**Product brief: folding 900 mm industrial quadcopter drone**

**Who and why**
- Inspection, mapping and rescue crews carry it in a car and fly it alone or in pairs.
- They need long flights, changeable payloads and a quick start in bad weather.

**Flight**
- Size class: 900 mm between diagonally opposite rotor axes.
- Aircraft with battery: 8.4 kg. Payload: 2.1 kg.
- Full thrust: 64 N at each rotor.
- Flight without payload: 0.9 h, on an average of 880 W.
- Supply: 47.4 V nominal.

**Use**
- Folded, propellers on: at most 650 × 500 × 480 mm.
- Folding and battery change by hand, with no tools. No arm lead is unplugged to fold.
- At least 250 mm free height under the payload mounting.
- Hard landing at 3 g with full payload.
- Forward camera that tilts through at least 60 degrees.
- Flies in steady rain.
- Carries satellite positioning, a forward range finder and remote identification.

**Must fit**
- Payloads: M3 screws, XT30 power plug, 12-pin data plug for an M10 × 1 panel socket.
- Crews' soft battery packs: XT90 plug.
- Accessories: XT60 power plug.

**Business**
- 600 aircraft a year.
- Build cost: at most €3,000 each, tooling excluded.
- Processes and suppliers are open.

**Design reasoning**

## What 0.9 hours asks for

880 W for 0.9 h is 792 Wh. Twelve pouch cells of 3.95 V and 17 Ah hold 12 × 3.95 × 17 = 806 Wh at 47.4 V. They weigh 12 × 255 g = 3.06 kg, and leave no reserve.

At 8.4 kg each rotor carries 20.6 N. The largest propeller that fits decides the power.

| Choice | Taken | Alternative, and why it loses |
|---|---|---|
| Propeller | 22 inch: 483 W ideal hover power, 55% of the budget | 18 inch: 590 W ideal, so blades, motors and electronics together would have to reach 67%. 24 inch: 610 mm across, which overlaps at 603 mm rotor spacing |
| Rotor place | Under the arm tips | Above them: the pod's top would no longer be free for an antenna |
| Arm lock | Screwed sleeve on a cone | A second pin 18 mm from the first: 0.05 mm of play there becomes 0.7 mm at the rotor, 255 mm out |
| Arm root | Clamps between two metal decks | Moulded shell alone: 749 N at a clamp would go into a 2.2 mm wall |
| Decks | 2 mm aluminium, 5.4 kg/m² | 2 mm carbon, 3.1 kg/m²: lighter, but dearer, and the price aim decides |

The rotors stand 668 mm apart across and 603 mm fore and aft, 900 mm on the diagonal. Their tip circles of 559 mm clear each other by at least 44 mm.

## Four rotors that also have to turn the aircraft

I estimate the finished aircraft at 9.4 kg, still to be weighed, so I size the loads for 11.5 kg with payload. That is 28 N per rotor. Torque follows thrust, so hover takes 1.8 × 28 / 64 = 0.79 N m. The direct-drive motor gives 1.2 N m continuously and 1.8 N m at its peak. It needs no reducer. Two 6800 bearings, 14 mm between centres, carry its 10 mm shaft.

Each pod leans 3 degrees about its arm. In hover at 8.4 kg this adds 20.6 × sin 3° × 0.446 = 0.48 N m of yaw to the 0.58 N m of motor reaction, for 0.14% of the thrust.

A blade weighs about 31 g, with its centre of mass 117 mm from the axis. At 6,160 rpm it pulls 0.031 × 0.117 × 645² = 1,500 N. A 7 mm stainless bush, seated in both hub and strap, takes this in double shear. The M4 screw only clamps. The weakest section is the blade's moulded eye, 1,500 N / 71 mm² = 21 MPa before any notch; its fatigue and creep, warm and wet, must be worked out and then proved in a spin test.

## An arm that folds but does not shake

The arms fold sideways through up to 124 degrees, and the rear ones come to lie outside the front ones. A fork and a knuckle meet as half shells, and a sleeve with M32 × 2 thread screws over both. Its 6 degree cone wedges them together. It can travel 2.5 mm further before it meets a shoulder, which takes up 0.26 mm of radius for scatter and wear. Five turns free it, and then it slides along the tube.

Full thrust on the longer front arm gives these loads:
- Carbon tube, 25/23 mm, at the knuckle's mouth: 64 N × 212 mm / 435 mm³ = 31 MPa.
- Sleeve at its flutes, where 1.1 mm of wall is left: 64 × 238 / 1,033 = 15 MPa.
- Outer root clamp, the more loaded of the two: 64 × 351 / 30 = 749 N.

The pin stands 18 mm beside the arm's axis, so folding draws 18 × 2.16 rad = 39 mm of lead. A coil in the tube is laid to give 45 mm. Nothing is unplugged.

## A battery behind, a payload ahead

The cells' centre lies 58.5 mm behind the rotors' centre, and the payload 99 mm ahead of it. That is 179 against 208 kg mm, so a full payload nearly balances the cells.

The battery slides in from the tail under two acetal rails, whose sprung ends catch behind its head's rim. Its plug floats by 0.9 mm all round and bears no weight. A latched door backs up the catches.

The payload plate hangs from the chin on four posts, 305 mm above the ground. At 3 g each leg takes 11.5 × 9.81 × 3 / 2 = 169 N. The struts lean 25 degrees, so bending is up to 15.5 N m at the cross hole for the hand screw that holds each strut. The hole leaves the tube 344 mm³ there, which makes 45 MPa. A 4 mm plate of 7075 inside the belly ties both sockets together.

The nose camera tilts 36 degrees each way. With 25 g held 5 mm off the axis it needs 1.2 mN m, and its motor gives 6 mN m.

## Rain outside, heat out

The tracking computer makes 8 W. Its fan blows through a closed duct past a heat sink and out through the chin, so rain that enters the louvres leaves the same way. A tray under the latch and the door's joint leads water to spouts beyond the tail's plugs. The motor controllers sit in aluminium pods, which cool them through gap pads.

Each arm holds two power leads, a signal lead and an antenna coax. On the centre board only the arms' signal leads have a four-way GH plug, so none of them fits a supply socket. The battery's presence pin is to hold a switch in the XT90 inlet's line open while the main battery is in; that switch isn't in the model yet.

## 600 aircraft, 4,800 blades

| Pieces | Material | Process, and what it asks |
|---|---|---|
| Hull, leg sockets, skid tees, blades | PA6-GF30 | Injection moulding: draft, even walls, a 0.9 mm trailing edge |
| Top shell, door, camera bezel | PC-ABS | Injection moulding: shells part at the arms' height |
| Battery head; tab holder | PC-ABS V0; PA6-GF30 V0 | Injection moulding |
| Latch, its guide, air box, camera housing | PA12 | Powder printing: no tool for 600 intricate pieces |
| Decks, payload plate | Aluminium 6061-T6 | Laser cutting, clinch nuts |
| Leg tie | Aluminium 7075-T6 | Laser cutting, tapping |
| Connector panel, lidar bracket, battery handle | Aluminium 5052-H32 | Laser cutting and bending |
| Arm stubs, heat sink, battery case | Aluminium 6063-T6 | Sawn extrusions |
| Hinge halves, sleeves, pods, motor bases and bells | Aluminium 6061-T6 | Turning and milling; hinge cones hard anodised |
| Pins, shafts, blade bushes | Stainless 303 | Turning |
| Battery rails; pod lenses | Acetal; polycarbonate | Injection moulding |
| Grommets, collars, skid caps | EPDM | Compression moulding |

Moulded blades serve the price: 4,800 a year repay two moulds, where laid-up carbon costs hand work on each one.

Cells, motor windings and magnets, bearings, carbon tubes, antennas, modules, fan and connectors are bought.

## Building and reaching things

1. Each arm is built whole and wired, from stub to antenna.
2. The hull takes its leg sockets, payload plate and lower deck.
3. Computer, centre board and camera go in, and the arms are laid in their saddles. A dowel sets each arm's length.
4. The upper deck closes the clamps. Its two long windows leave the board's plugs and fuse within reach.
5. Top shell, legs, propellers, battery and door follow.

For service, the two side plugs are pulled out, and the top shell comes off with its screws from above. A propeller comes off with four screws.

## Check against the brief

- **900 mm class:** met, 900 mm.
- **8.4 kg:** missed, at an estimated 9.4 kg. Aluminium decks are part of the excess. The 1.0 kg must come out of shells, battery case, pods, motor bases and hinges together, whose walls have to be worked out afresh. That is over a third of what they weigh, so it may fall short; then the decks go to carbon with glued-in nuts at a higher price, which saves 0.07 m² × 2.3 kg/m² = 0.16 kg more, and any rest is for the buyer to accept or refuse.
- **0.9 h:** missed. At 9.4 kg the power rises to about 880 × (9.4/8.4)^1.5 = 1,040 W, which gives 0.77 h down to an empty battery. At 8.4 kg it would be 806 / 880 = 0.92 h, still with next to nothing left for the landing, so cells that hold more for their 255 g and give 102 A for 3 s must be found too, and will be dearer. If there are none, my question to the buyer is how short a flight will do.
- **2.1 kg payload:** to be tested with the rotors' thrust; the 256 N asked for is 2.3 times the weight at 11.5 kg.
- **64 N per rotor:** missed with all four together, at about 61 N. One rotor's thrust and the whole arm under it are to be tested. Four controllers at 25 A and full duty would draw 100 A, and the battery gives 95 A for 3 s, so the flight controller caps the battery's current at 95 A, and at 57 A after 3 s. That is too little for all four together: 880 × (64/20.6)^1.5 = 4,820 W, or 102 A, where 95 A carries about 61 N at each. Cells, management board and plug must be chosen for 102 A, and the cap raised to it, before the test. The rotors can't hold 64 N for longer than 3 s: 57 A × 47.4 V = 2,700 W, and going by 880 W at 20.6 N that carries 20.6 × (2,700/880)^(2/3) = about 43 N at each, 1.5 times the weight at 11.5 kg.
- **47.4 V:** met.
- **Folded size:** met, about 550 × 425 × 426 mm with the blades parked along the arms, against 650 × 500 × 480 mm.
- **By hand, no arm lead unplugged:** met for folding, with no tools. The pull that frees the battery from its plug and two catches is to be tested.
- **250 mm under the payload mounting:** met, 305 mm; 298 mm under the range finder.
- **3 g landing:** to be tested, above all the nylon leg sockets.
- **Camera tilt of 60 degrees:** met, 72 degrees between stops.
- **Rain:** to be tested, above all at the pods: the 3.2 mm motor leads pass 4 mm holes in their floors. The gap of 0.4 mm round each lead would let water in, so it is filled with neutral-curing silicone before the motor controller covers it. Only the motor's bearings close the 16.5 mm shaft hole beside them, so they must be ordered with seals.
- **Positioning, range finder, remote identification:** met, all three are aboard.
- **M3, XT30, data and XT60 interfaces:** met, with 3.4 mm holes in the payload plate, XT30 and 12-pin M10 × 1 sockets in the chin, and an XT60 at the tail.
- **Crews' soft packs:** missed. Their XT90 plug fits its inlet, but nothing holds the pack in place. It could fall in flight, so a tray with straps must be worked out that slides under the battery's rails and locks in their catches, to be tested at 3 g with the heaviest pack. Whether the crews' packs fit a tray no larger than the battery, 146 × 77.6 mm across, must be checked first. The inlet switch's transistors must be checked against their safe operating area before ordering.
- **€3,000:** not costed. Moulded blades, aluminium decks and untooled printed pieces serve it. Parts and assembly hours must be priced before release, and whether suppliers can deliver for 600 aircraft a year isn't shown until they are asked.

The model that follows still lacks the soft pack's tray, the inlet's switch, the lighter pieces, the better cells, and the management board and plug for 102 A. I won't release it before the tray has held its pack, weight and flight time are each either reached or settled with the buyer, and every test and check listed above is passed.

design.py (build123d, millimetres) builds the pieces and their assembly, and ends with product, the parts list, where each made piece names the folder of its shop programs. Its other words: bodies: what moves as one, the first standing still; joins: how the copies of a body hold; joints: a tree, each at 0 in the pose drawn; stops: copies that meet at the end of a range; springs: their two ends; cables: drawn only; order: each copy with the way it comes from, and how far; show: about six seconds of the product at work; limbs: a latch, tab or flap that bends as part of its piece; carries: the load of its use; yearly: how many are made in a year; spec: the ratings, loads, sizes and flows of such a product; drives: what moves each axis; tools: tool points with their payload; balances: it walks, flies, swims or balances. Part 1 of 5:

FILE: design.py
"""Folding 900 mm industrial quadcopter. The nose points to -y, the aircraft's left side to +x."""
import math
from functools import cache

from build123d import *


# ---- Layout
ROTOR_X, ROTOR_Y = 334, 301.5
ARM_Z = 346                                     # arm axes, and the seam between hull and top shell
SWEEP = 34                                      # of each arm, from straight across
CANT = 3                                        # roll of each pod about its arm, toward the hinge pin
FOLD = 124                                      # an arm then lies along the body
ARM_LENGTH = ROTOR_X / math.cos(math.radians(SWEEP))
ARM_Y = ROTOR_Y - ROTOR_X * math.tan(math.radians(SWEEP))       # where an arm's axis meets the centre plane
FRONT, REAR = -1, 1
ARMS = {"front left": (1, FRONT), "front right": (-1, FRONT), "rear left": (1, REAR), "rear right": (-1, REAR)}

# ---- Stations along an arm, from the centre plane
PIN_AT = {FRONT: 148, REAR: 208}
SOCKET_AT = {FRONT: 100, REAR: 122.5}
SOCKET_SCREW_BACK, SOCKET_SCREW_SPAN = 7.5, 35
CLAMPS_AT = {FRONT: (52, 82), REAR: (70, 104)}
STUB_FROM = {FRONT: 46, REAR: 64}

# ---- Fuselage
WALL, DRAFT = 2.2, 0.75
BELLY_Z, CHIN_Z, ROOF_Z = 240, 317, 388
NOSE_Y, NOSE_X, SIDE_X, TAIL_Y, TAIL_X = -148, 35, 82, 170, 77
CHEEK_Y = NOSE_Y + (SIDE_X - NOSE_X) / math.tan(math.radians(SWEEP))
WING_Y, WING_TIP = 88, (97.5, 104)
TAPER_Y = TAIL_Y - (SIDE_X - TAIL_X) * (TAIL_Y - WING_TIP[1]) / (WING_TIP[0] - TAIL_X)
TUB_Y, TUB_BOW, BELLY_RIB, HULL_GATE = -40, 3, 2, (0, 20)
BELLY_PANEL, BELLY_PANEL_H, BELLY_SLOTS_X, BELLY_SLOT_Y, BELLY_SLOT_W = (-31, 31, -31, 136), 0.8, (61, 70), (-34, -16), 3
SOCKET_HALF, SOCKET_HIGH, SOCKET_SLOPE = 25.5, 21.5, 5
SOCKET_FLARE = {FRONT: (12, 3), REAR: (11, 0)}  # of the sides toward and away from the body's middle
SOCKET_RIM, SOCKET_RIM_HIGH = (71.6, 35.5, -30.5), 27       # round each front socket's root: its face along the arm, and its sides across it
TIER_Z, HUMP_Z, BADGE_Z = 399, 422, 424.5
SPINE_Z, SPINE_LOW_Z, LEDGE_Z = 402, 395, 382
GILLS_Y, GILL_W, GILL_Z = (31, 45, 59), 5, 361
WING_PANEL, WING_PANEL_H, ROOF_DIMPLE = [(46, 68), (81, 99), (59, 159), (36.5, 160)], 1.5, (38.5, 86)
LOUVRE_PITCH, LOUVRE_W = 9.5, 4
EDGE_SCREWS = [(75.5, -62), (75.5, -3), (75.5, 74)]
PLUG_Y, PLUG_D = 52, 16
STROBE_Y, BELLY_STROBE_Y, STROBE_D = 115, -12, 14
LATCH_Y, LATCH_W, LATCH_TRAVEL = 146, 34, 3.5
LIP_H = 2
WINDOW_W, WINDOW_H, WINDOW_CORNER = 47, 43, 7
CAMERA_Y, CAMERA_Z, CAMERA_TILT = -142, 350, 68
TILT_STOP = 36                                  # either way from level
DOOR_GAP, DOOR_Y, DOOR_X, DOOR_RISE, DOOR_OPEN = 0.5, 205, 52, 3, 130
DOOR_PIN_Y, DOOR_PIN_Z, DOOR_HINGE_X, DOOR_HINGE_W = 168, 235, 56, 12
DOOR_HINGE_SCREWS_Y = (146, 156)

# ---- Frame: two decks with the arm roots between them
DECK_T, DECK_GAP = 2, 30
LOWER_TOP, UPPER_BOTTOM = ARM_Z - DECK_GAP / 2, ARM_Z + DECK_GAP / 2
LOWER_BOTTOM, UPPER_TOP = LOWER_TOP - DECK_T, UPPER_BOTTOM + DECK_T
CLAMP_W, CLAMP_T, CLAMP_SPAN, CLAMP_GAP = 42, 8, 34, 0.4
WELL_D, WELL_FLOOR, LIMITER_D = 6.2, 2, 4.5      # a metal limiter in each well's floor takes the screw's pull off the plastic
M3_FREE, M2_FREE, INSERT_D, CLINCH_D = 3.4, 2.4, 4, 4.2
DOWEL_D, DOWEL_SEAT, DOWEL_L = 3, 2.98, 6
GIMBAL_POSTS, GIMBAL_DROP = [(30, -126), (30, -72)], 10
LEAD_WAY, LIDAR_WAY = 8, (0, -128.5)            # a grommeted hole in the chin
GIMBAL_POWER, GIMBAL_DATA, GIMBAL_THREAD = (-60, -64), (60, -64), 10       # the payload's sockets, in the chin's flanks: their plugs hang free beside the plate

# ---- Arms
STUB_AF, STUB_CORNER, STUB_R, STUB_WALL, STUB_LAND = 23.6, 5.5, 3, 1.8, 4
TUBE_D, TUBE_BORE = 25, 23
PIN_OFFSET, PIN_D, PIN_CENTRE, PIN_HEAD, PIN_SOCKET = 18, 5, 1.4, 1.6, 2.5
HINGE_BACK, HINGE_SHOULDER, HINGE_H, HINGE_D = -32.5, -9, 28, 30
HINGE_SCREWS = (-26, -14)
STUB_END = -9.5
LUG_R, KNUCKLE_H = 7, 20
RING_FROM, RING_TO, RING_D = 9.5, 11, 38
TAKE_UP = 2.5                                   # a new sleeve, tight on its cone, is so far from the ring, the O-ring and the knuckle's end: 0.26 of radius for scatter and wear
LAND_TO, TAPER, SLEEVE_AT = 20, 6, RING_TO + TAKE_UP        # a cone where the halves meet, in place of a thread, as they are cut apart
THREAD_D, THREAD_PITCH, THREAD_FROM, THREAD_TO = 32, 2, 23, 35
CORE_D, CORE_FROM, CORE_TO, TUBE_SEAT = 28.5, 7.3, 42.5, 22
CABLE_WAY, COIL_R, COIL_PITCH, COIL_TURNS = 19, 7.5, 36, 3      # the leads' slack lies as a coil in the tube
KEY_D, TUBE_KEY_AT, POD_KEY_X = 3, 38.5, -64    # two set screws clock the tube in its knuckle, and the pod on the tube
DISC_D, DISC_SEAT, DISC_H = 10, 0.5, 0.55       # the disc spring in each hinge
GROMMET_L, GROMMET_SQUEEZE = 6, 0.5
ARM_LEADS = {"plus": (3.2, 2.2, -2.2), "minus": (3.2, -2.2, -2.2), "signals": (2.5, 2, 2), "coax": (1.8, -2, 2)}      # diameter, across and up
SLEEVE_L, SLEEVE_D, SLEEVE_BAND, SLEEVE_BAND_D, SLEEVE_FLUTES, SLEEVE_NOTCHES = 33, 37, 8, 35, 8, 24
SLEEVE_THREAD, SLEEVE_RELIEF_TO, SLEEVE_TRAVEL, SLEEVE_BORE = (11.6, 21.8), 24.5, 72, 32.2
RELIEF_D, CORD_D, CORD_AT = 29.5, 1.5, 21.8     # the O-ring in the thread's relief, squeezed by a tenth in the last turn

# ---- Pods: z from the arm's axis, x outward from the rotor's
POD_D, POD_TOP, POD_BOTTOM, POD_WALL, POD_FLOOR, LID_T = 70.5, 14.5, -18, 2, 3, 2.5
GASKET_T, GASKET_W, LID_Z = 0.8, 3.5, POD_TOP + 0.65
NECK_W, NECK_X, NECK_BOTTOM, NECK_BLEND = 34, -51, -16, 10
COLLAR_D, COLLAR_X, TUBE_END = 29, -76, -47
EAR_W, EAR_Z, EAR_SCREWS_X, EAR_SCREW_Z = 11, -23, (-71.5, -62.5), -18.5
SLIT, SAW_D, SAW_TO = 1.5, 40, (-65, -30)       # the slitting saw, and where its centre stops
LID_SCREWS = [(-47.5, 13.5), (-47.5, -13.5), (24, 20), (24, -20)]
LENS_W, LENS_TOP, LENS_BOTTOM, LENS_NOTCH, LENS_PROUD = 17, 15, -12, 11, 3
MOTOR_D, BASE_STEP_Z, BASE_BOTTOM, RING_TOP, RING_BOTTOM, BELL_BOTTOM = 68.5, -21, -24, -24.6, -40, -44
STATOR_D, STATOR_H, STATOR_BORE, STATOR_TOP, SLOTS, MAGNETS = 62, 10, 30, -27.5, 24, 28
MAGNET_RING_BORE, SHAFT_D = 65.5, 10
BEARING_D, BEARING_W, BEARING_GAP = 19, 5, 9    # 6800
BEARINGS_Z = (POD_BOTTOM - BEARING_W, POD_BOTTOM - 2 * BEARING_W - BEARING_GAP)
MOTOR_SCREWS = [(20, 0), (0, 20), (-20, 0), (0, -20)]
PHASE_R, PHASE_ANGLES = 23.5, (60, 120, 300)    # where the motor's three leads come up
ESC_GAP, ESC_BACK, ESC_Z, ESC_SCREWS = 0.75, -34, -9, [(18, 15), (-18, 15), (-18, -15), (18, -15)]
MOTOR_DOWELS = [(13.5, 0), (-12.5, 0)]          # unequal, so that the motor fits one way only
LAMP, LAMP_X, LAMP_Z = (15, 18, 1.5), 32.9, 4   # the lamp's strip, and its seat in the housing's wall
GAP_PAD, GAP_PAD_Y = (22, 7, 7), 13             # under the transistors, squeezed by 1
ANTENNA_THREAD, ANTENNA_SEAL = 10, (14, 1.5)    # M10 x 1, and the O-ring in the antenna's foot

# ---- Propellers, 22 x 9 inch
PROP_R, PIVOT_R, EYE_R, EYE_T, NECK_HALF = 279.5, 20, 9.8, 7, 10.2
HUB_W, HUB_T, HUB_SEAT, WASHER_T, WAVE_GAP, STRAP_T = 20, 7, 5, 0.8, 0.6, 2
BUSH_D, BUSH_SEAT_D, BUSH_SPIGOT, LINER_D = 7, 7.5, 5.5, 9.5        # each blade turns on a bush that is seated in hub and strap
BUSH_FLANGE_D, BUSH_FLANGE_T, BUSH_THREAD = 9.5, 1.5, 10            # it hangs by a flange in the hub's top, and holds the pivot screw's thread
EYE_Z = BELL_BOTTOM - HUB_T - WASHER_T - EYE_T / 2
STRAP_Z = EYE_Z - EYE_T / 2 - WAVE_GAP
HUB_SCREWS = [(6, 10), (-6, 10), (-6, -10), (6, -10)]
# radius, leading edge y and z, trailing edge y and z, thickness
BLADE_ROWS = [(33, 9.9, 0, -9.9, 0, 6.7), (44, 11.5, 1, -12, -2, 5.6), (58, 14.5, 2.8, -19, -7, 4.5), (72, 16.5, 4, -25.5, -10.5, 4),
              (90, 17, 4.2, -27.5, -11.3, 3.7), (120, 17, 3.7, -26, -9.3, 3.3), (160, 16, 2.6, -22.5, -6.2, 2.8), (200, 14.5, 1.5, -18.5, -4.5, 2.3),
              (240, 12.5, 0.5, -14.5, -3.6, 1.9), (262, 10.5, -0.2, -13, -3.5, 1.6), (273, 6.5, -1, -13.5, -3.7, 1.4), (PROP_R - 0.5, -5, -2.6, -16, -4, 1.1)]
BLADE_EDGE = 0.9                                # a sharper trailing edge would not fill
ROTOR_POSE = {"front left": 1, "front right": 3, "rear left": 3, "rear right": 0}

# ---- Legs
SKID_X, SKID_Y, SKID_L, SKID_D, CAP_D, CAP_L, CAP_SHOULDER = 173, 25.5, 348, 20, 28, 30, 11
SKID_Z, LEAN = CAP_D / 2, 25
STRUT_FROM, STRUT_TO, LEG_SOCKET_FROM, LEG_SOCKET_D, KNOB_AT = 11, 240, 206, 30, 217
HAND_SCREW_L = 35
LEG_SCREWS = [(50, -19), (50, 19), (72, -21), (72, 21)]         # x, and y from the strut
TIE_T, TIE_HALF = 4, (76.5, 26)                 # the plate inside the belly that both leg sockets are screwed to
TEE_L, TEE_H, TEE_WALL, TEE_GAP, TEE_EARS, TEE_BOLT = 50, 36, 2.2, 0.2, (18.5, 27), 30

PACK_W, PACK_H, PACK_Z, PACK_FRONT, PACK_WALL = 146, 77.6, 247, -32, 1.8
PACK_MID = PACK_Z + PACK_H / 2
PACK_CAP_T, PACK_HEAD_Y, PACK_REAR, PACK_TOP = 2, 158, 180, 349
CELL = (71, 175, 10.2)                          # 17 Ah pouch cell at its greatest width and length
TAB_W, TAB_L, TAB_OFFSET = 20, 9, 20            # of the cells
PACK_PORTS = [(sx * (PACK_W / 2 - 4), sz * (PACK_H / 2 - 3.6)) for sx in (1, -1) for sz in (1, -1)]
PACK_PLUG_Z = 340
RAIL_X, RAIL_W, RAIL_PLAY, RAIL_SCREWS_Y = 39, 10, 0.3, (-14, 125)      # two rails under the lower deck hold the battery down
FINGER_Y, FINGER_T, FINGER_BARB, FINGER_LIFT = 138, 3, 1.5, 4           # their ends are sprung catches; the lift in degrees
FINGER_TAPER_Y, FINGER_NECK = 150, 1.8          # a catch tapers toward its barb, and so lifts clear of the deck
HANDLE_SCREWS = [(sx * 53, dz) for sx in (1, -1) for dz in (4.5, -4.5)]

# ---- Electronics on the decks
BOARD_W, BOARD_L, BOARD_Y, BOARD_LIFT, BOARD_T = 124, 80, 46, 6, 1.6
BOARD_SCREWS = [(sx * 57, y) for sx in (1, -1) for y in (35, 0, -35)]
# Solder pads (plus, minus), sockets and fuse of the centre board; those of the arms as on the left side. All but the pads lie under the upper deck's side windows.
BOARD_PADS = {"battery": ((7.5, 33), (-7.5, 33)), "XT90 inlet": ((21, 33), (30, 33)), "XT60 outlet": ((-26, 33), (-18, 33))}
BOARD_SOCKETS = {"flight signals": (39, -14), "Radio": (54, 11), "top strobe": (35, -4), "Tracking computer": (33, -35), "belly strobe": (47, -35), "flight power": (-35, -14), "Fan": (-47, -14),
                 "Camera controller": (-33, -35), "Lidar": (-47, -35), "gimbal": (-33, -4), "battery": (-54, 11), FRONT: (55.5, -22), REAR: (55.5, 22)}
ARM_PLUGS, ARM_PLUG_PITCH = {FRONT: (42, -26), REAR: (34, 12)}, 7.2        # XT60, upright
GIMBAL_PLUG, GIMBAL_PLUG_PITCH, FUSE_AT = (-46.5, -4), 5, (-46.5, 24)       # XT30, upright
POWER_SOCKET_H, ARM_PLUG_H = 10, 12             # a lead runs straight on through its plug, which is not drawn
SOLDER_HOLE, SOLDER_HOLES, ARM_PLUG_HOLE = 3, {"battery": 4.4, "XT90 inlet": 3.75}, 4.5
ESC_PADS, ESC_SOCKET, LAMP_SOCKET, SOCKET_H = ((-29.5, 4.5), (-29.5, -4.5)), (-22, 0), (25, -8.8), 4.2
FAN_Y, FAN_SCREW_SPAN, FAN_H, DUCT_HALF, DUCT_WALL = -32, 32, 10, 20.8, 1.2
SEAL_OUTSIDE, SEAL_INSIDE, SEAL_T, DUCT_SEAL_GAP = (46.4, 46.4, 4), (40.4, 40.4, 1), 2, 1.25        # the duct's two foam frames
FAN_LEAD = (FAN_Y + 10, UPPER_TOP + 3)
CHUTE = (-19, 19, -76, -61)                     # where cooling air and rain leave through the chin
PANEL_Y, PANEL_T, PANEL_SCREWS = 162, 1.5, [(-30, 153), (30, 153)]
LATCH_STEM_Y, LATCH_SEAT_Z, LATCH_GUIDE_Z, LATCH_SPRING_Z, LATCH_BITE = 156, 385, 381.3, UPPER_TOP + 3, 2.8
MODULE_FOOT = 2.5
# name: size, place, the deck that it stands on
MODULES = {"Flight controller": ((47, 68, 19), (0, 42), UPPER_TOP), "RTK module": ((40, 30.5, 15), (0, -96), UPPER_TOP),
           "Remote ID module": ((22, 34, 10), (52, -42), UPPER_TOP), "Camera controller": ((26, 42, 10), (-50, -42), UPPER_TOP),
           "Tracking computer": ((56, 56, 12), (0, FAN_Y), LOWER_TOP), "Radio": ((56, 38, 16), (0, 120), UPPER_TOP)}

UP, DOWN = (Align.CENTER, Align.CENTER, Align.MIN), (Align.CENTER, Align.CENTER, Align.MAX)


def tan(degrees):
    return math.tan(math.radians(degrees))


def polar(radius, degrees):
    return radius * math.cos(math.radians(degrees)), radius * math.sin(math.radians(degrees))


def pairs(points):
    """Each point, and its twin on the other side of the centre plane."""
    return [(side * x, *rest) for x, *rest in points for side in (1, -1)]


def symmetric(half):
    """The whole outline, anticlockwise, from its +x half."""
    return [*half, *((-x, y) for x, y in reversed(half))]


def on_arm(end, along, across=0):
    """Plan position on the left arm at that end; across is positive toward the body's middle."""
    cos, sin = polar(1, SWEEP)
    return along * cos + across * sin, end * (ARM_Y + along * sin - across * cos)


def anticlockwise(points):
    area = sum(a[0] * b[1] - b[0] * a[1] for a, b in zip(points, [*points[1:], points[0]]))
    return list(points) if area > 0 else list(reversed(points))


def inset(points, by):
    """An anticlockwise outline with each edge moved inward: by one size, or by one for each edge."""
    by = by if isinstance(by, list) else [by] * len(points)
    lines = []
    for a, b, d in zip(points, [*points[1:], points[0]], by):
        n = Vector(a[1] - b[1], b[0] - a[0]).normalized()
        lines.append((n.X, n.Y, n.X * a[0] + n.Y * a[1] + d))
    return [((c * e - f * b) / (a * e - d * b), (a * f - d * c) / (a * e - d * b)) for (a, b, c), (d, e, f) in zip([lines[-1], *lines], lines)]


def facets(points, z0, z1, run, wall=0, radius=0, edge=0, below=0):
    """A faceted block from the outline at z0 to z1, each side running in by run. With wall: the room inside it.
    radius rounds the corners between sides, edge the rim at z1; below carries it on past z0."""
    high, way = abs(z1 - z0), math.copysign(1, z1 - z0)
    runs = run if isinstance(run, list) else [run] * len(points)
    a, b = ([Vector(x, y, z0 + way * h) for x, y in inset(points, [r * h / high + wall * math.hypot(1, r / high) for r in runs])] for h in (-below, high - wall))
    sides = [[a[k - 1], a[k], b[k], b[k - 1]] for k in range(len(a))]
    block = Solid(Shell([Face(Wire.make_polygon(corners)) for corners in (a, b, *sides)]))
    if radius:
        block = block.fillet(radius, [e for e in block.edges() if e.bounding_box().size.Z > 0.1])
    return block.fillet(edge, block.faces().sort_by(Axis.Z)[-1 if way > 0 else 0].edges()) if edge else block


def mirrored_runs(front, sides, rear):
    return [*sides, rear, *reversed(sides), front]


def both_sides(shape):
    return [shape, shape.mirror(Plane.YZ)]


def outline(points, radius=0):
    """A sketch through points, with rounded corners."""
    with BuildSketch(mode=Mode.PRIVATE) as sketch:
        Polygon(*anticlockwise(points), align=None)
        if radius:
            fillet(sketch.vertices(), radius)
    return sketch.sketch_local


def octagon(wide, high, corner):
    x, y = wide / 2, high / 2
    return symmetric([(x - corner, -y), (x, corner - y), (x, y - corner), (x - corner, y)])


def prism(sketch, plane, start, end, taper=0):
    """The sketch drawn on plane, from start to end along its normal."""
    return extrude(plane.offset(start) * sketch, end - start, dir=plane.z_dir, taper=taper, mode=Mode.PRIVATE)


def turned(profile, plane=Plane.XY):
    """A body of revolution about the plane's normal, from (radius, height) points."""
    return Solid.revolve(Face(Wire.make_polygon([(r, 0, z) for r, z in profile])), 360, Axis.Z).transform_shape(plane.reverse_transform)


def peg(at, d, z0, z1, draft=0, plane=Plane.XY):
    """A round boss or pin of diameter d at z0; it narrows toward z1 by draft."""
    foot, high = Plane(plane.from_local_coords((*at, z0)), plane.x_dir, plane.z_dir * math.copysign(1, z1 - z0)), abs(z1 - z0)
    return Solid.make_cone(d / 2, d / 2 - high * tan(draft), high, foot) if draft else Solid.make_cylinder(d / 2, high, foot)


def slab(x0, x1, y0, y1, z0, z1):
    return Solid.make_box(abs(x1 - x0), abs(y1 - y0), abs(z1 - z0), Plane((min(x0, x1), min(y0, y1), min(z0, z1))))


def rect(x0, x1, y0, y1):
    return [(x0, y0), (x1, y0), (x1, y1), (x0, y1)]


ALONG_X = Plane.YZ                                              # sketch y, z; normal +x
ALONG_Y = Plane((0, 0, 0), (-1, 0, 0), (0, 1, 0))               # sketch -x, z; normal +y


# ======== Fuselage shells
HULL_PLAN = symmetric([(NOSE_X, NOSE_Y), (SIDE_X, CHEEK_Y), (SIDE_X, TAPER_Y), (TAIL_X, TAIL_Y)])
TUB_PLAN = [(0, TUB_Y - TUB_BOW), *symmetric([(SIDE_X, TUB_Y), (SIDE_X, TAPER_Y), (TAIL_X, TAIL_Y)])]
ROOF_PLAN = symmetric([(NOSE_X, NOSE_Y), (SIDE_X, CHEEK_Y), (SIDE_X, WING_Y), WING_TIP, (TAIL_X, TAIL_Y)])
SOCKET_SCREWS = pairs([on_arm(end, SOCKET_AT[end] - SOCKET_SCREW_BACK, side * SOCKET_SCREW_SPAN / 2) for end in (FRONT, REAR) for side in (1, -1)])
POSTS = SOCKET_SCREWS + pairs(EDGE_SCREWS)
DRAINS, BELLY_SCREWS = pairs([(53, 70), (53, 120)]), pairs([(68, 99)])      # the screws shut two spare threads for accessories
LEG_HOLES, DOOR_HINGE_SCREWS = pairs([(x, SKID_Y + y) for x, y in LEG_SCREWS]), pairs([(DOOR_HINGE_X, y) for y in DOOR_HINGE_SCREWS_Y])
BELLY_INSERTS = DOOR_HINGE_SCREWS + BELLY_SCREWS


def arm_plane(side, end):
    """Across the arm, with its normal pointing outward along it."""
    x, y = polar(1, SWEEP)
    return Plane((0, end * ARM_Y, ARM_Z), Vector(0, 0, 1).cross(Vector(side * x, end * y)), (side * x, end * y, 0))


def socket_plan(end):
    deep = {FRONT: 46, REAR: 56}[end]
    near, far = (SOCKET_HALF + deep * tan(flare) for flare in SOCKET_FLARE[end])
    at = SOCKET_AT[end]
    return anticlockwise([on_arm(end, at, SOCKET_HALF), on_arm(end, at, -SOCKET_HALF), on_arm(end, at - deep, -far), on_arm(end, at - deep, near)])


def socket_halves(way, wall=0):
    """The upper (way 1) or lower halves of the four arm sockets; their roofs slope toward the arm."""
    halves = []
    for end in (FRONT, REAR):
        block = facets(socket_plan(end), ARM_Z, ARM_Z + way * 40, 40 * tan(1.5), wall, 0 if wall else 2.5)
        roof = Plane((*on_arm(end, SOCKET_AT[end]), ARM_Z + way * (SOCKET_HIGH - wall)), z_dir=arm_plane(1, end).z_dir * tan(SOCKET_SLOPE) + Vector(0, 0, way))
        block = block.split(roof, Keep.BOTTOM)
        if not wall:
            block = block.fillet(1.5, block.faces().sort_by(Axis.Z)[-1 if way > 0 else 0].edges())
        halves += both_sides(block)
    if not wall:
        face, near, far = SOCKET_RIM
        plan = anticlockwise([on_arm(FRONT, along, across) for along, across in rect(face - 10, face, far, near)])
        halves += both_sides(facets(plan, ARM_Z, ARM_Z + way * SOCKET_RIM_HIGH, SOCKET_RIM_HIGH * tan(DRAFT), radius=2.3, edge=1.8))
    return halves


def seam_band(plan, by, z0, z1):
    """The body's plan at the seam, inset by so much."""
    with BuildSketch(mode=Mode.PRIVATE) as band:
        add(outline(inset(plan, by)))
        for end in (FRONT, REAR):
            add(both_sides(outline(inset(socket_plan(end), by))))
    return prism(band.sketch_local, Plane.XY, z0, z1)


def seam_window(wide, low, high, corner, run=0.4):
    """A ten-sided opening that is widest at the seam, so that both shells draw."""
    x = wide / 2
    return outline(symmetric([(x - corner, low), (x - run, low + corner), (x, 0), (x - run, high - corner), (x - corner, high)]))


@cache
def seam_openings():
    """What both shells leave open at the seam: the camera's window, four arm holes and two plug holes."""
    rise = CAMERA_Z - ARM_Z
    cuts = [prism(seam_window(WINDOW_W, rise - WINDOW_H / 2, rise + WINDOW_H / 2, WINDOW_CORNER), ALONG_Y.shift_origin((0, 0, ARM_Z)), NOSE_Y - 3, NOSE_Y + 4)]
    for side, end in ARMS.values():
        cuts.append(prism(seam_window(28, -14, 14, 6.5), arm_plane(side, end), SOCKET_AT[end] - 4, SOCKET_AT[end] + 3))
    return cuts + both_sides(peg((PLUG_Y, ARM_Z), PLUG_D, SIDE_X - 4, SIDE_X + 3, plane=ALONG_X))


def drafted(plan, z1, wall=0, **finish):
    return facets(plan, ARM_Z, z1, abs(z1 - ARM_Z) * tan(DRAFT), wall, **finish)


@cache
def hull_outside():
    with BuildPart(mode=Mode.PRIVATE) as hull:
        add(drafted(HULL_PLAN, CHIN_Z, radius=4, edge=1.5))
        add(drafted(TUB_PLAN, BELLY_Z, radius=2.5, edge=1.5) & slab(-200, 200, -200, 300, 0, CHIN_Z + 4))
        add(socket_halves(-1))
        blend = [(0, TUB_Y - TUB_BOW - 4), *symmetric([(SIDE_X - 3, TUB_Y - 4), (SIDE_X - 3, TUB_Y + 2)])]
        add(facets(blend, CHIN_Z + 0.5, CHIN_Z - 4.5, [5, 0.3, 0.1, 0.3, 5]))           # from the chin into the tub's front
        add(peg((0, TUB_Y - TUB_BOW + 1), 13, CHIN_Z + 1, BELLY_Z + 1, DRAFT))          # cable duct down the tub's front
        add(facets(rect(*BELLY_PANEL), BELLY_Z, BELLY_Z - BELLY_PANEL_H, 5))            # raised panel, with a seat for the strobe
        add(peg((0, BELLY_STROBE_Y), 21.6, BELLY_Z - BELLY_PANEL_H, BELLY_Z, 5), mode=Mode.SUBTRACT)
        for x in (-15, -5, 5, 15):
            add(facets(rect(x - 1.2, x + 1.2, 6, 110), BELLY_Z + 1, BELLY_Z - BELLY_RIB, 0.4))  # belly ribs
        add(peg(HULL_GATE, 5.2, BELLY_Z + 1, BELLY_Z - BELLY_RIB, 2))                    # the sprue's stub
    return hull.part


@cache
def hull_room():
    with BuildPart(mode=Mode.PRIVATE) as room:
        add(drafted(HULL_PLAN, CHIN_Z, WALL))
        add(drafted(TUB_PLAN, BELLY_Z, WALL))
        add(socket_halves(-1, WALL))
        add(peg((0, TUB_Y - TUB_BOW + 1.5), 8.8, ARM_Z, BELLY_Z + 3.5, DRAFT))
        mouth = TAIL_X - WALL + 0.1
        add(facets(rect(-mouth, mouth, TAIL_Y - 12, TAIL_Y + 6), ARM_Z, BELLY_Z + WALL, (ARM_Z - BELLY_Z - WALL) * tan(DRAFT)))
    return room.part


@cache
def hull_wells():
    """Screw wells and holes that open to the underside."""
    wells = []
    for at in SOCKET_SCREWS:
        wells += [peg(at, WELL_D + 0.2, CHIN_Z, LOWER_BOTTOM - WELL_FLOOR, DRAFT), peg(at, LIMITER_D, CHIN_Z, LOWER_BOTTOM)]
    return wells


@cache
def hull_vents():
    """Two air outlets at each side of the tub's front."""
    return [prism(outline(symmetric([(3.5, -1), (3.5, 1)]), 0.9).moved(Pos(x, z)), ALONG_Y, TUB_Y - 4, TUB_Y + 4.5) for x, z in pairs([(62, 253), (62, 258)])]


def chin_openings():
    """For the air chute and the payload's two sockets.."""
    _, w, h, span = PORTS["XT30 outlet"]
    x, y = GIMBAL_POWER
    windows = [inset(rect(*CHUTE), -0.3), inset(rect(x - h / 2, x + h / 2, y - w / 2, y + w / 2), -0.2)]
    holes = [(GIMBAL_DATA, GIMBAL_THREAD + 0.2), *(((x, y + side * span / 2), 2.9) for side in (1, -1))]
    return [prism(outline(window, 0.8), Plane.XY, CHIN_Z - 1, CHIN_Z + 3) for window in windows] + [peg(at, d, CHIN_Z - 1, CHIN_Z + 3) for at, d in holes]


@cache
def make_hull():
    with BuildPart() as hull:
        add(hull_outside())
        add(hull_room(), mode=Mode.SUBTRACT)
        lip = seam_band(HULL_PLAN, 1.2, ARM_Z, ARM_Z + LIP_H) - seam_band(HULL_PLAN, WALL - 0.05, ARM_Z, ARM_Z + LIP_H)
        add(lip & slab(-200, 200, -200, WING_Y - 6, ARM_Z, ARM_Z + LIP_H))              # locating lip
        for at in SOCKET_SCREWS:
            add(peg(at, 12, ARM_Z - SOCKET_HIGH + 0.5, LOWER_BOTTOM, DRAFT))            # bosses under the deck
        for at in BELLY_INSERTS:
            add(peg(at, 8.2, BELLY_Z + 1, PACK_Z - 0.4, DRAFT))
        for x in (-64, -32, 32, 64):                                                    # battery rails, each with a ramp at its rear end
            for start, end in ((TUB_Y + 7, SKID_Y - TIE_HALF[1] - 0.5), (SKID_Y + TIE_HALF[1] + 0.5, TAIL_Y - 1)):
                add(facets(rect(x - 0.8, x + 0.8, start, end), BELLY_Z + WALL - 0.1, PACK_Z - 0.1, [0.1, 0.1, 8.5, 0.1]) & hull_outside())
        for y in (-22, 60, 100, 128):                                                   # battery guides, bevelled toward the mouth
            tip, wall = PACK_W / 2 + 0.3, SIDE_X - 2.4
            guide = [(tip, y - 1.5), (wall, y - 1.5), (wall, y + 1.5), (tip + 1.5, y + 1.5), (tip, y - 0.6)]
            add(both_sides(facets(guide, BELLY_Z + 1, PACK_MID + 20, [0.6, -1, 0.6, 0.6, 0.7])))
        stop = rect(RAIL_X - 1.2, RAIL_X + 1.2, TUB_Y + 1, PACK_FRONT - PACK_CAP_T + 0.06)      # the battery's front stops
        add(both_sides(facets(stop, BELLY_Z + 1, PACK_MID + 10, [-0.7, 0.5, 0.5, 0.5])))
        add(seam_openings(), mode=Mode.SUBTRACT)
        add(hull_wells(), mode=Mode.SUBTRACT)
        add(hull_vents(), mode=Mode.SUBTRACT)
        add([peg(at, INSERT_D, BELLY_Z - 1, PACK_Z) for at in BELLY_INSERTS], mode=Mode.SUBTRACT)
        add([peg(at, M3_FREE, BELLY_Z - 1, BELLY_Z + 3) for at in LEG_HOLES + DRAINS], mode=Mode.SUBTRACT)
        for x in BELLY_SLOTS_X:                                                         # drain slots in the front corners
            add(both_sides(facets(rect(x - BELLY_SLOT_W / 2, x + BELLY_SLOT_W / 2, *BELLY_SLOT_Y), BELLY_Z + WALL, BELLY_Z, 0.1, radius=1.2)), mode=Mode.SUBTRACT)
        add([peg(at, M3_FREE, CHIN_Z - 1, CHIN_Z + 3) for at in pairs(GIMBAL_POSTS)], mode=Mode.SUBTRACT)
        add([peg((0, BELLY_STROBE_Y), STROBE_D, BELLY_Z - 1, BELLY_Z + 3), peg(LIDAR_WAY, LEAD_WAY, CHIN_Z - 1, CHIN_Z + 3)], mode=Mode.SUBTRACT)
        add(chin_openings(), mode=Mode.SUBTRACT)
    return hull.part


def roof_blocks(wall=0):
    """What stands on the roof: the nose's tier and hump, the spine in two heights, and a panel on each wing."""
    soft = {} if wall else dict(radius=3, edge=0.8)
    below = 4 if wall else 0
    tier = symmetric([(34, -146.2), (76.5, -83.2), (36, -28)])
    hump = symmetric([(30.5, -145.2), (48.5, -118.5), (48.5, -56), (34, -33.3)])
    spine = symmetric([(41, -50), (34.5, 92)])
    tail = symmetric([(34, 60), (29, TAIL_Y - 0.75)])
    return [facets(tier, ROOF_Z - 0.5, TIER_Z, mirrored_runs(8, [11.5, 9], 6.5), wall, below=below, **soft),
            facets(hump, ROOF_Z - 0.5, HUMP_Z, mirrored_runs(22, [19, 21, 20], 17), wall, below=below, **soft),
            facets(spine, ROOF_Z - 0.5, SPINE_Z, mirrored_runs(1, [13], 16), wall, below=below, edge=0 if wall else 0.8),
            facets(tail, ROOF_Z - 0.5, SPINE_LOW_Z, mirrored_runs(1, [7], 0.15), wall, below=below, edge=0 if wall else 0.8),
            *both_sides(facets(WING_PANEL, ROOF_Z - 0.5, ROOF_Z + WING_PANEL_H, 3.2, wall, below=below / 2))]


def ledges(wall=0):
    """The sunk ledge along each side of the roof, with a step in its border."""
    plan = [(SIDE_X + 8, -66), (SIDE_X + 8, WING_Y + 8), (47, 56), (53, -20)]
    return [*both_sides(facets(inset(plan, [0, 1.2, 1.2, 0]), ROOF_Z, LEDGE_Z, [1, 3, 3, 4], -wall, below=1)),
            *both_sides(facets(inset(plan, [1, -0.5, -0.5, 1]), ROOF_Z, ROOF_Z - 2.4, 1.5, -wall, below=0.8))]


def hump_notches(wall=0):
    """A notch in each cheek of the hump, with a step at its top."""
    plan = lambda x: [(x, -76), (x, -93), (x + 30, -123), (x + 30, -30)]
    return [*both_sides(facets(plan(21), HUMP_Z, TIER_Z + 0.4, [13, 9, 0.5, 11], -wall, below=1)),
            *both_sides(facets(plan(19.5), HUMP_Z, HUMP_Z - 3, 1.5, -wall, below=0.8))]


@cache
def shell_outside():
    with BuildPart(mode=Mode.PRIVATE) as shell:
        add(drafted(ROOF_PLAN, ROOF_Z, radius=4, edge=1.2))
        add(ledges(), mode=Mode.SUBTRACT)
        add(socket_halves(1))
        add(roof_blocks())
        add(hump_notches(), mode=Mode.SUBTRACT)
        add(facets(symmetric([(9, -113), (12, -108), (9.5, -62), (7.5, -59)]), HUMP_Z - 0.5, BADGE_Z, 1.6))
    return shell.part


@cache
def shell_room():
    with BuildPart(mode=Mode.PRIVATE) as room:
        add(drafted(ROOF_PLAN, ROOF_Z, WALL))
        add(ledges(WALL), mode=Mode.SUBTRACT)
        add(socket_halves(1, WALL))
        add([block & drafted(ROOF_PLAN, HUMP_Z, WALL + 0.3) for block in roof_blocks(WALL)])
        add(hump_notches(WALL), mode=Mode.SUBTRACT)
        add(facets(symmetric([(9, -109), (7, -62)]), HUMP_Z - 3, BADGE_Z - WALL - 0.4, 1.6))
        add(seam_band(ROOF_PLAN, 1.05, ARM_Z, ARM_Z + LIP_H + 0.2) & slab(-200, 200, -200, WING_Y - 5.5, ARM_Z, ARM_Z + 5))        # rebate for the lip
        add(facets(rect(-73, 73, TAIL_Y - 6, TAIL_Y + 4), ARM_Z, UPPER_TOP + 0.5, 0.4))     # the connector panel shows through here
        add(facets(rect(-LATCH_W / 2 - 0.6, LATCH_W / 2 + 0.6, TAIL_Y - 6, TAIL_Y + 4), UPPER_TOP, SPINE_LOW_Z - WALL, 0.4))   # the shell comes down over the latch
    return room.part


def shell_seat(at):
    """Height of the shell's inside over a screw."""
    return ARM_Z + SOCKET_HIGH - 0.5 if at in SOCKET_SCREWS else LEDGE_Z - 1 if at[1] > -50 else ROOF_Z - 1


@cache
def shell_wells():
    """Screw wells and holes that open to the top."""
    wells = []
    for at in POSTS:
        deep = ROOF_Z + 1 - UPPER_TOP - WELL_FLOOR if at not in SOCKET_SCREWS else 6
        wells += [peg(at, WELL_D + deep * tan(0.5), UPPER_TOP + WELL_FLOOR + deep, UPPER_TOP + WELL_FLOOR, 0.5), peg(at, LIMITER_D, UPPER_TOP, UPPER_TOP + 3)]
    return wells

@cache
def shell_details():
    cuts = [facets(rect(-LATCH_W / 2 - 0.4, LATCH_W / 2 + 0.4, LATCH_Y - 0.4, TAIL_Y + 4), SPINE_LOW_Z + 1, SPINE_LOW_Z - WALL, 0.1),
            peg((0, STROBE_Y), STROBE_D, SPINE_LOW_Z - WALL, SPINE_LOW_Z + 1)]
    # louvre panel: a border, five grooves, and air slots over the fan
    border = symmetric([(24.5, -38), (20, 62), (15, 68)])
    cuts.append(facets(border, SPINE_Z + 0.2, SPINE_Z - 0.5, 0.1) - facets(inset(border, 1.2), SPINE_Z - 1, SPINE_Z + 1, 0.1))
    for k in range(-2, 3):
        x, to = k * LOUVRE_PITCH * (0.97 if abs(k) == 2 else 1), 58 if abs(k) < 2 else 4
        cuts.append(facets(rect(x - LOUVRE_W / 2, x + LOUVRE_W / 2, -36, to), SPINE_Z + 0.2, SPINE_Z - 1.1, 0.3, radius=1.2))
        cuts.append(facets(rect(x - 1.5, x + 1.5, -34, FAN_Y + DUCT_HALF - 2), SPINE_Z, SPINE_Z - WALL, 0.1, radius=0.9))
    cuts.append(slab(-0.6, 0.6, -98, -70, BADGE_Z - 0.6, BADGE_Z + 1))
    # a dimple on each wing, three gills in each side, and a dish in the hump's front
    cuts += both_sides(peg(ROOF_DIMPLE, 1.8, ROOF_Z + 0.2, ROOF_Z - 1, 5))
    for y in GILLS_Y:
        cuts += both_sides(facets(rect(SIDE_X - 1.9, SIDE_X + 4, y - GILL_W / 2, y + GILL_W / 2), LEDGE_Z + 0.5, GILL_Z, 0.45, radius=1, edge=0.8))
        cuts += both_sides(facets(rect(SIDE_X - 3.6, SIDE_X + 6, y - GILL_W, y + GILL_W), LEDGE_Z + 0.4, LEDGE_Z - 1.4, 2))
    cuts.append(Solid(Shell([Face(Wire.make_polygon(corners)) for corners in dish_faces()])))
    return cuts


def dish_faces():
    """A wedge that sinks 1.2 into the hump's front at its top and runs out at its foot."""
    face = lambda z: -145.2 + 22 * (z - ROOF_Z + 0.5) / (HUMP_Z - ROOF_Z + 0.5)
    floor = [Vector(x, face(z) + deep, z) for x, z, deep in ((19, 396, -0.2), (9, 416, 1.3), (-9, 416, 1.3), (-19, 396, -0.2))]
    mouth = [p + Vector(math.copysign(4, p.X), -3, 3) for p in floor]
    return [floor, mouth, *([floor[k - 1], floor[k], mouth[k], mouth[k - 1]] for k in range(4))]


def fan_duct():
    """Shuts the way from the louvres to the fan off from the modules: it stands round the fan on a foam seal.."""
    mouth, square = UPPER_TOP + DUCT_SEAL_GAP, lambda half: rect(-half, half, FAN_Y - half, FAN_Y + half)
    run, (y, z) = (HUMP_Z - 1 - mouth) * tan(0.55), FAN_LEAD
    notch = facets(rect(-DUCT_HALF - 3, 1 - DUCT_HALF, y - 1.1, y + 1.1), mouth - 1, z + 1, 0.1)        # the fan's lead is set in it with silicone
    return facets(square(DUCT_HALF + DUCT_WALL), mouth, HUMP_Z - 1, -run, radius=3) - facets(square(DUCT_HALF), mouth, HUMP_Z - 1, run, radius=2) - notch


@cache
def make_top_shell():
    with BuildPart() as shell:
        add(shell_outside())
        add(shell_room(), mode=Mode.SUBTRACT)
        for at in POSTS:
            add(peg(at, 12 if at in SOCKET_SCREWS else 10, shell_seat(at), UPPER_TOP, 0.5))     # bosses down to the upper deck
        add(fan_duct() & shell_outside())
        add(seam_openings(), mode=Mode.SUBTRACT)
        add(shell_wells(), mode=Mode.SUBTRACT)
        add(shell_details(), mode=Mode.SUBTRACT)
    return shell.part


# The door is drawn on the plane of its mouth: x across, y up, z rearward.
DOOR_PLANE = ALONG_Y.offset(TAIL_Y + DOOR_GAP)
DOOR_DEEP = DOOR_Y - TAIL_Y - DOOR_GAP
DOOR_PANEL_Z, CATCH_Y, CATCH_SCREWS = 324, 174, [(14, 380), (-14, 380)]
# The leads of the tail's power plugs run down between the ends of the ribs and the door's sides, and out through a sealed notch in its rim.
DOOR_RIB_X, DOOR_RIB_END, DOOR_NOTCH_X, DOOR_NOTCH_W, DOOR_NOTCH_DEEP = 24, 45, 36, 10, 9


def door_blocks(wall=0):
    soft = {} if wall else dict(radius=2, edge=1.2)
    mouth = symmetric([(TAIL_X - 1.5, BELLY_Z), (TAIL_X - 0.5, ROOF_Z)])
    side = TAIL_X - 1 - DOOR_X
    panel = [(x, z + DOOR_PANEL_Z) for x, z in octagon(76, 88, 13)]
    blocks = [facets(mouth, 0, DOOR_DEEP, mirrored_runs(DOOR_RISE, [side], 0.8), wall, **soft),
              facets(panel, DOOR_DEEP - 1, DOOR_DEEP + 4, 6, wall, below=3 if wall else 0)]
    spine = facets(symmetric([(29, TAIL_Y - 20), (27.5, 194)]), ROOF_Z - 0.9, SPINE_LOW_Z, mirrored_runs(0.5, [7], 11), wall, below=4 if wall else 0)
    spine = spine.split(Plane((0, TAIL_Y, SPINE_LOW_Z - wall - 0.02), z_dir=(0, tan(DRAFT), 1)), Keep.BOTTOM).split(DOOR_PLANE)
    return [block.transform_shape(DOOR_PLANE.reverse_transform) for block in blocks] + [spine]


@cache
def door_room():
    with BuildPart(mode=Mode.PRIVATE) as room:
        add(door_blocks(WALL))
    return room.part


@cache
def door_notches():
    plan = rect(DOOR_NOTCH_X - DOOR_NOTCH_W / 2, DOOR_NOTCH_X + DOOR_NOTCH_W / 2, BELLY_Z - 4, BELLY_Z + 8)
    return both_sides(facets(plan, 0, DOOR_NOTCH_DEEP, 0.3, edge=3, below=1).transform_shape(DOOR_PLANE.reverse_transform))


def door_lug_profile():
    with BuildSketch(mode=Mode.PRIVATE) as lug:
        with Locations((DOOR_PIN_Y, DOOR_PIN_Z)):
            Circle(4.5)
        add(outline([(DOOR_PIN_Y, DOOR_PIN_Z - 4.5), (DOOR_PIN_Y + 6, DOOR_PIN_Z - 4), (DOOR_PIN_Y + 18, BELLY_Z + 2.2), (TAIL_Y + DOOR_GAP, BELLY_Z + 1), (TAIL_Y + DOOR_GAP, DOOR_PIN_Z + 4.5), (DOOR_PIN_Y, DOOR_PIN_Z + 4.5)]))
    return lug.sketch_local


@cache
def door_blank():
    with BuildPart(mode=Mode.PRIVATE) as door:
        add(door_blocks())
        for k in range(-2, 3):                                      # bars across the panel
            add(facets(rect(-24, 24, DOOR_PANEL_Z + 11 * k - 1.9, DOOR_PANEL_Z + 11 * k + 1.9), DOOR_DEEP + 3, DOOR_DEEP + 5.5, 0.8).transform_shape(DOOR_PLANE.reverse_transform))
        for x, in pairs([(DOOR_HINGE_X - DOOR_HINGE_W / 2 - 1.7,), (DOOR_HINGE_X + DOOR_HINGE_W / 2 + 1.7,)]):
            cheeks = [facets(rect(-x - 1.55, 1.55 - x, 220, 260), 0, way * 20, 0.22).transform_shape(DOOR_PLANE.reverse_transform) for way in (1, -1)]
            add([prism(door_lug_profile(), ALONG_X, x - 2, x + 2) & cheek for cheek in cheeks])
        add(door_room(), mode=Mode.SUBTRACT)
        inside = door_blocks(1)[0] + door_blocks(1)[1]
        low, high, stop = PACK_MID - 22, PACK_MID + 22, PACK_REAR + 0.5 - TAIL_Y - DOOR_GAP
        ribs = [(rect(-DOOR_RIB_END, DOOR_RIB_END, z - 0.9, z + 0.9), stop + back) for z, back in ((low, 0), (high, 1))] + [(rect(-75, 75, 361, 362.8), stop)]
        ribs += [(rect(x - 0.9, x + 0.9, *span), stop + back) for x in (-DOOR_RIB_X, DOOR_RIB_X) for span, back in (((BELLY_Z, low), 0), ((high, ROOF_Z), 1))]
        for rib, front in ribs:                                     # ribs that keep the battery on its plug
            add(facets(rib, DOOR_DEEP + 3, front, 0.3).transform_shape(DOOR_PLANE.reverse_transform) & inside)
        add(door_notches(), mode=Mode.SUBTRACT)
        for at in CATCH_SCREWS:
            add(peg(at, 5.4, DOOR_Y - 1, CATCH_Y + 1.5, 0.5, ALONG_Y))
            add(peg(at, 1.8, CATCH_Y, CATCH_Y + 9, plane=ALONG_Y), mode=Mode.SUBTRACT)
    return door.part


@cache
def make_door():
    with BuildPart() as door:
        add(door_blank())
        add(peg((DOOR_PIN_Y, DOOR_PIN_Z), 3.1, -TAIL_X, TAIL_X, plane=ALONG_X), mode=Mode.SUBTRACT)
    return door.part


# ======== Arms. Hinge pieces: x along the arm from the pin's station, the pin toward +y.
def stub_section(by=0):
    """The stub's eight-sided outline, grown by so much."""
    return outline(inset(octagon(STUB_AF, STUB_AF, STUB_CORNER), -by), STUB_R + by)


def stub_bore(by=0):
    """Two lands inside give the fork's screws their thread.."""
    low = STUB_AF / 2 - STUB_LAND + by
    return stub_section(by - STUB_WALL) - [outline(symmetric([(2.8 - by / 2, way * low), (5.8 - by / 2, way * (low + 5))])) for way in (1, -1)]


def stub_length(end):
    return PIN_AT[end] + STUB_END - STUB_FROM[end]


def stub_dowel_x(end):
    """The dowel in the outer saddle sets the arm's length."""
    return CLAMPS_AT[end][1] - PIN_AT[end] - STUB_END


def stub(end):
    """Extruded profile, drawn back from its outer end at x = 0."""
    with BuildPart() as part:
        add(prism(stub_section() - stub_bore(), ALONG_X, -stub_length(end), 0))
        for x in HINGE_SCREWS:
            add(peg((x - STUB_END, 0), 3, -STUB_AF, STUB_AF), mode=Mode.SUBTRACT)       # tapped M3
        add(peg((stub_dowel_x(end), 0), DOWEL_D + 0.2, -STUB_AF, 0), mode=Mode.SUBTRACT)
    return part.part


@cache
def make_front_stub():
    return stub(FRONT)


@cache
def make_rear_stub():
    return stub(REAR)


def root_clamp(hole, dowel=False):
    """Half of a clamp for the stub, whose axis is x."""
    with BuildPart() as part:
        add(slab(-CLAMP_T / 2, CLAMP_T / 2, -CLAMP_W / 2, CLAMP_W / 2, CLAMP_GAP / 2, DECK_GAP / 2))
        add(prism(stub_section(), ALONG_X, -CLAMP_T, CLAMP_T), mode=Mode.SUBTRACT)
        with Locations((0, CLAMP_SPAN / 2), (0, -CLAMP_SPAN / 2)):
            Cylinder(hole / 2, DECK_GAP, mode=Mode.SUBTRACT)
        if dowel:
            Cylinder(DOWEL_SEAT / 2, DECK_GAP, mode=Mode.SUBTRACT)
    return part.part


@cache
def make_root_saddle():
    return root_clamp(3, dowel=True)


@cache
def make_root_cap():
    return root_clamp(M3_FREE)


@cache
def make_stub_collar():
    """Rubber collar; its flange lies on the socket's face at z = 0."""
    with BuildPart() as part:
        add(prism(outline(octagon(32, 32, 7.5), 7), Plane.XY, 0, 1.6))
        add(prism(outline(octagon(28.2, 28.4, 6.5), 1.5), Plane.XY, -2.8, 0))
        add(prism(stub_section(-0.2), Plane.XY, -3, 2), mode=Mode.SUBTRACT)
    return part.part


def grommet(bore, dish):
    """A rubber plug that shuts an arm's end and grips its four leads; z = 0 is its middle..
    It is slit with a knife to each hole and closed round the finished leads"""
    with BuildPart() as part:
        add(prism(bore, Plane.XY, -GROMMET_L / 2, GROMMET_L / 2))
        chamfer(part.edges().filter_by(Plane.XY), 0.6)
        for way in (1, -1):                                         # dished, so that its rim can give
            add(turned([(dish - 0.8, way * GROMMET_L / 2), (dish - 0.4, way), (dish + 0.4, way), (dish + 0.8, way * GROMMET_L / 2)]), mode=Mode.SUBTRACT)
        for d, across, up in ARM_LEADS.values():
            with Locations((across, up)):
                Cylinder(d / 2, GROMMET_L, mode=Mode.SUBTRACT)
    return part.part


@cache
def make_stub_grommet():
    return grommet(stub_bore(GROMMET_SQUEEZE), 6.2)


@cache
def make_tube_grommet():
    with BuildSketch() as bore:
        Circle(TUBE_BORE / 2 + GROMMET_SQUEEZE)
    return grommet(bore.sketch, 7.5)


WEDGE_Y, GAP_FLOOR, RIB_FLOOR, SPLIT = PIN_OFFSET + LUG_R, -LUG_R - 0.5, 14.5, 0.005
STUB_PLAY, STUB_LEAD_IN = 0.15, 0.5             # the stub is bonded in: the glue takes up the profile's tolerance
WEDGE = [(HINGE_BACK, 14), (HINGE_SHOULDER - 1, WEDGE_Y)]
LUG_POCKET_W, LUG_POCKET_DEEP, LUG_POCKETS = 3, 1, [((-6.5, 10), (-6.5, 22)), ((-2, 10), (4, 10))]      # beside the pin's head and its nut


def cone(x):
    """Radius of the cone on which the sleeve draws the hinge halves together."""
    return SLEEVE_BORE / 2 + (CORD_AT - x) * tan(TAPER)


def barrel(start):
    """What both hinge halves are turned to: barrel, ring, and the cone that the sleeve closes over."""
    r, ring, nose = HINGE_D / 2, RING_D / 2, LAND_TO - 0.35
    return [(r, start), (r, RING_FROM), (ring, RING_FROM), (ring, RING_TO), (cone(RING_TO), RING_TO), (cone(nose), nose), (THREAD_D / 2, LAND_TO)]


def knuckle_profile(start):
    """Beyond the cone come a relief, the M32 x 2 thread and the tube's socket."""
    r, root = THREAD_D / 2, RELIEF_D / 2
    return [*barrel(start), (root, LAND_TO), (root, THREAD_FROM), (r, THREAD_FROM), (r, THREAD_TO - 0.6), (root, THREAD_TO), (CORE_D / 2, THREAD_TO),
            (CORE_D / 2, CORE_TO - 0.4), (CORE_D / 2 - 0.4, CORE_TO)]


def knuckle_bore():
    r = TUBE_D / 2 + 0.1
    return [(r + 0.4, CORE_TO), (r, CORE_TO - 0.4), (r, TUBE_SEAT), (CABLE_WAY / 2, TUBE_SEAT)]


def hinge_lug_plan():
    with BuildSketch(mode=Mode.PRIVATE) as plan:
        add(outline(rect(HINGE_SHOULDER, 0, -4, WEDGE_Y)))
        add(outline(rect(0, LUG_R, -4, PIN_OFFSET)))
        with Locations((0, PIN_OFFSET)):
            Circle(LUG_R)
    return plan.sketch_local


def fork_section():
    half = HINGE_H / 2
    with BuildSketch(mode=Mode.PRIVATE) as section:
        add(outline([(-14.5, -7), (-7.5, -half), (WEDGE_Y, -half), (WEDGE_Y, half), (-7.5, half), (-14.5, 7)]))
        fillet(section.vertices().filter_by(lambda v: v.X < 0), 8)
    return section.sketch_local


def fork_gap():
    return outline(rect(-SPLIT, 40, -KNUCKLE_H / 2 - 0.05, KNUCKLE_H / 2 + 0.05), 3.1)


def fork_pockets():
    """Two pockets in the wedge leave three ribs."""
    return [outline(rect(HINGE_BACK - 6, HINGE_SHOULDER - 2.5, z - 5.2, z + 5.2), 2.1) for z in (-6.3, 6.3)]


@cache
def make_hinge_fork():
    half = HINGE_H / 2
    with BuildPart() as part:
        # body round the stub, with the wedge that carries the fork
        add(prism(fork_section(), ALONG_X, HINGE_BACK, HINGE_SHOULDER))
        add(prism(outline([*WEDGE, (HINGE_BACK, WEDGE_Y)]), Plane.XY, -half, half), mode=Mode.SUBTRACT)
        # the half shell that the sleeve closes over
        add(turned([(0, HINGE_SHOULDER), *barrel(HINGE_SHOULDER), (0, LAND_TO)], ALONG_X) & slab(-40, 40, -30, -SPLIT, -30, 30))
        add([slab(HINGE_SHOULDER, RING_FROM, -6, 0, way * half, way * 20) for way in (1, -1)], mode=Mode.SUBTRACT)
        add(prism(hinge_lug_plan(), Plane.XY, -half, half))
        add(prism(fork_gap(), ALONG_X, GAP_FLOOR, LUG_R), mode=Mode.SUBTRACT)
        add(peg((0, 0), CABLE_WAY, HINGE_BACK, LAND_TO, plane=ALONG_X), mode=Mode.SUBTRACT)
        add(prism(stub_section(STUB_PLAY), ALONG_X, HINGE_BACK, STUB_END), mode=Mode.SUBTRACT)
        add(prism(stub_section(STUB_PLAY + STUB_LEAD_IN), ALONG_X, HINGE_BACK, HINGE_BACK + STUB_LEAD_IN, 45), mode=Mode.SUBTRACT)
        add([prism(pocket, Plane.XZ, -40, -RIB_FLOOR) for pocket in fork_pockets()], mode=Mode.SUBTRACT)
        for way in (1, -1):
            with BuildSketch(Plane.XY.offset(way * half)):
                for start, end in LUG_POCKETS:
                    SlotCenterPoint((Vector(start) + Vector(end)) / 2, end, LUG_POCKET_W)
            extrude(amount=-way * LUG_POCKET_DEEP, mode=Mode.SUBTRACT)
        add(countersink((0, PIN_OFFSET), PIN_D, PIN_D + 0.6, half, -HINGE_H), mode=Mode.SUBTRACT)
        for x in HINGE_SCREWS:
            add(peg((x, 0), M3_FREE, -half, half), mode=Mode.SUBTRACT)
    return part.part


def knuckle_plan():
    """The knuckle's back is the stop: it meets the floor of the fork's gap when the arm is folded."""
    r = LUG_R - 0.5
    folded = lambda along, across: tuple(Vector(0, PIN_OFFSET) + Vector(along, across).rotate(Axis.Z, -FOLD))[:2]
    heel = folded(GAP_FLOOR, 2)
    toe = (RING_FROM, heel[1] + (RING_FROM - heel[0]) * tan(90 - FOLD))
    with BuildSketch(mode=Mode.PRIVATE) as plan:
        with Locations((0, PIN_OFFSET)):
            Circle(r)
        add(outline([(0, PIN_OFFSET), (0, PIN_OFFSET - r), (RING_FROM, PIN_OFFSET - r), toe, heel, folded(*polar(r - 0.01, 198))]))
    return plan.sketch_local


# A tube's key hole leans toward the pin by the pod's cant; one of the two serves the arms of each hand.
KEY_PLANES = [Plane((TUBE_KEY_AT, 0, 0), (1, 0, 0), (0, tan(CANT), way)) for way in (1, -1)]


@cache
def make_hinge_knuckle():
    with BuildPart() as part:
        add(turned([(CABLE_WAY / 2, CORE_FROM), *knuckle_profile(CORE_FROM), *knuckle_bore()], ALONG_X))
        add(slab(0, LAND_TO + 0.5, -30, SPLIT, -30, 30), mode=Mode.SUBTRACT)            # the fork's half shell lies here
        add(prism(knuckle_plan(), Plane.XY, -KNUCKLE_H / 2, KNUCKLE_H / 2))
        add(peg((0, PIN_OFFSET), PIN_D + 0.02, -KNUCKLE_H, KNUCKLE_H), mode=Mode.SUBTRACT)
        add(peg((0, PIN_OFFSET), DISC_D + 0.2, KNUCKLE_H / 2 - DISC_SEAT, KNUCKLE_H), mode=Mode.SUBTRACT)
        add([peg((0, 0), KEY_D, 0, CORE_D, plane=plane) for plane in KEY_PLANES], mode=Mode.SUBTRACT)       # tapped M3
    return part.part


@cache
def make_hinge_pin():
    """Its head lies on the fork at z = 0; a lock nut draws it home."""
    with BuildPart() as part:
        add(turned(hinge_pin_profile()))
        with BuildSketch(Plane.XY.offset(PIN_HEAD)):
            RegularPolygon(PIN_SOCKET / 2, 6, major_radius=False)
        extrude(amount=-PIN_SOCKET, mode=Mode.SUBTRACT)
        with Locations(Pos(0, 0, PIN_HEAD - PIN_SOCKET) * Rot(180, 0, 0)):      # the drill's point
            Cone(PIN_SOCKET / 2 - 0.01, 0, PIN_SOCKET / 2 * tan(20), align=UP, mode=Mode.SUBTRACT)
    return part.part


def hinge_pin_profile():
    r = PIN_D / 2 - 0.015
    return [(0, PIN_HEAD), (3.6, PIN_HEAD), (4.4, 0.8), (4.4, 0), (r, 0), (r, 2.1 - HINGE_H), (r - 0.35, 1.5 - HINGE_H), (1.55, 1.5 - HINGE_H), (1.55, -HINGE_H), (2, -HINGE_H),
            (2, -HINGE_H - 5.5), (1.5, -HINGE_H - 6), (PIN_CENTRE * tan(30), -HINGE_H - 6), (0, PIN_CENTRE - HINGE_H - 6)]


def sleeve_profile():
    """The sleeve's mouth is at z = 0. Behind it come the cone, the M32 x 2 thread, a relief and a lip that runs on the tube.
    It seats on its cone alone; the cones of sleeve, fork and knuckle are hard anodised and run in dry wax."""
    r, band, grip, lip, (start, end) = SLEEVE_D / 2, SLEEVE_BAND_D / 2, SLEEVE_L - SLEEVE_BAND, TUBE_D / 2 + 0.2, SLEEVE_THREAD
    outside = [(r - 0.4, 0), (r, 0.4), (r, grip - 1), (band, grip), (band, SLEEVE_L - 1), (band - 1, SLEEVE_L)]
    lip_back = CORE_TO + TAKE_UP - SLEEVE_AT
    return [*outside, (lip, SLEEVE_L), (lip, lip_back), (CORE_D / 2 + 0.4, lip_back), (CORE_D / 2 + 0.4, SLEEVE_RELIEF_TO), (THREAD_D / 2 + 0.1, SLEEVE_RELIEF_TO),
            (THREAD_D / 2 + 0.1, end), (THREAD_D / 2, end), (THREAD_D / 2, start), (SLEEVE_BORE / 2, start),
            (SLEEVE_BORE / 2, CORD_AT - SLEEVE_AT), (cone(SLEEVE_AT + 0.3), 0.3), (cone(SLEEVE_AT + 0.3) + 0.3, 0)]
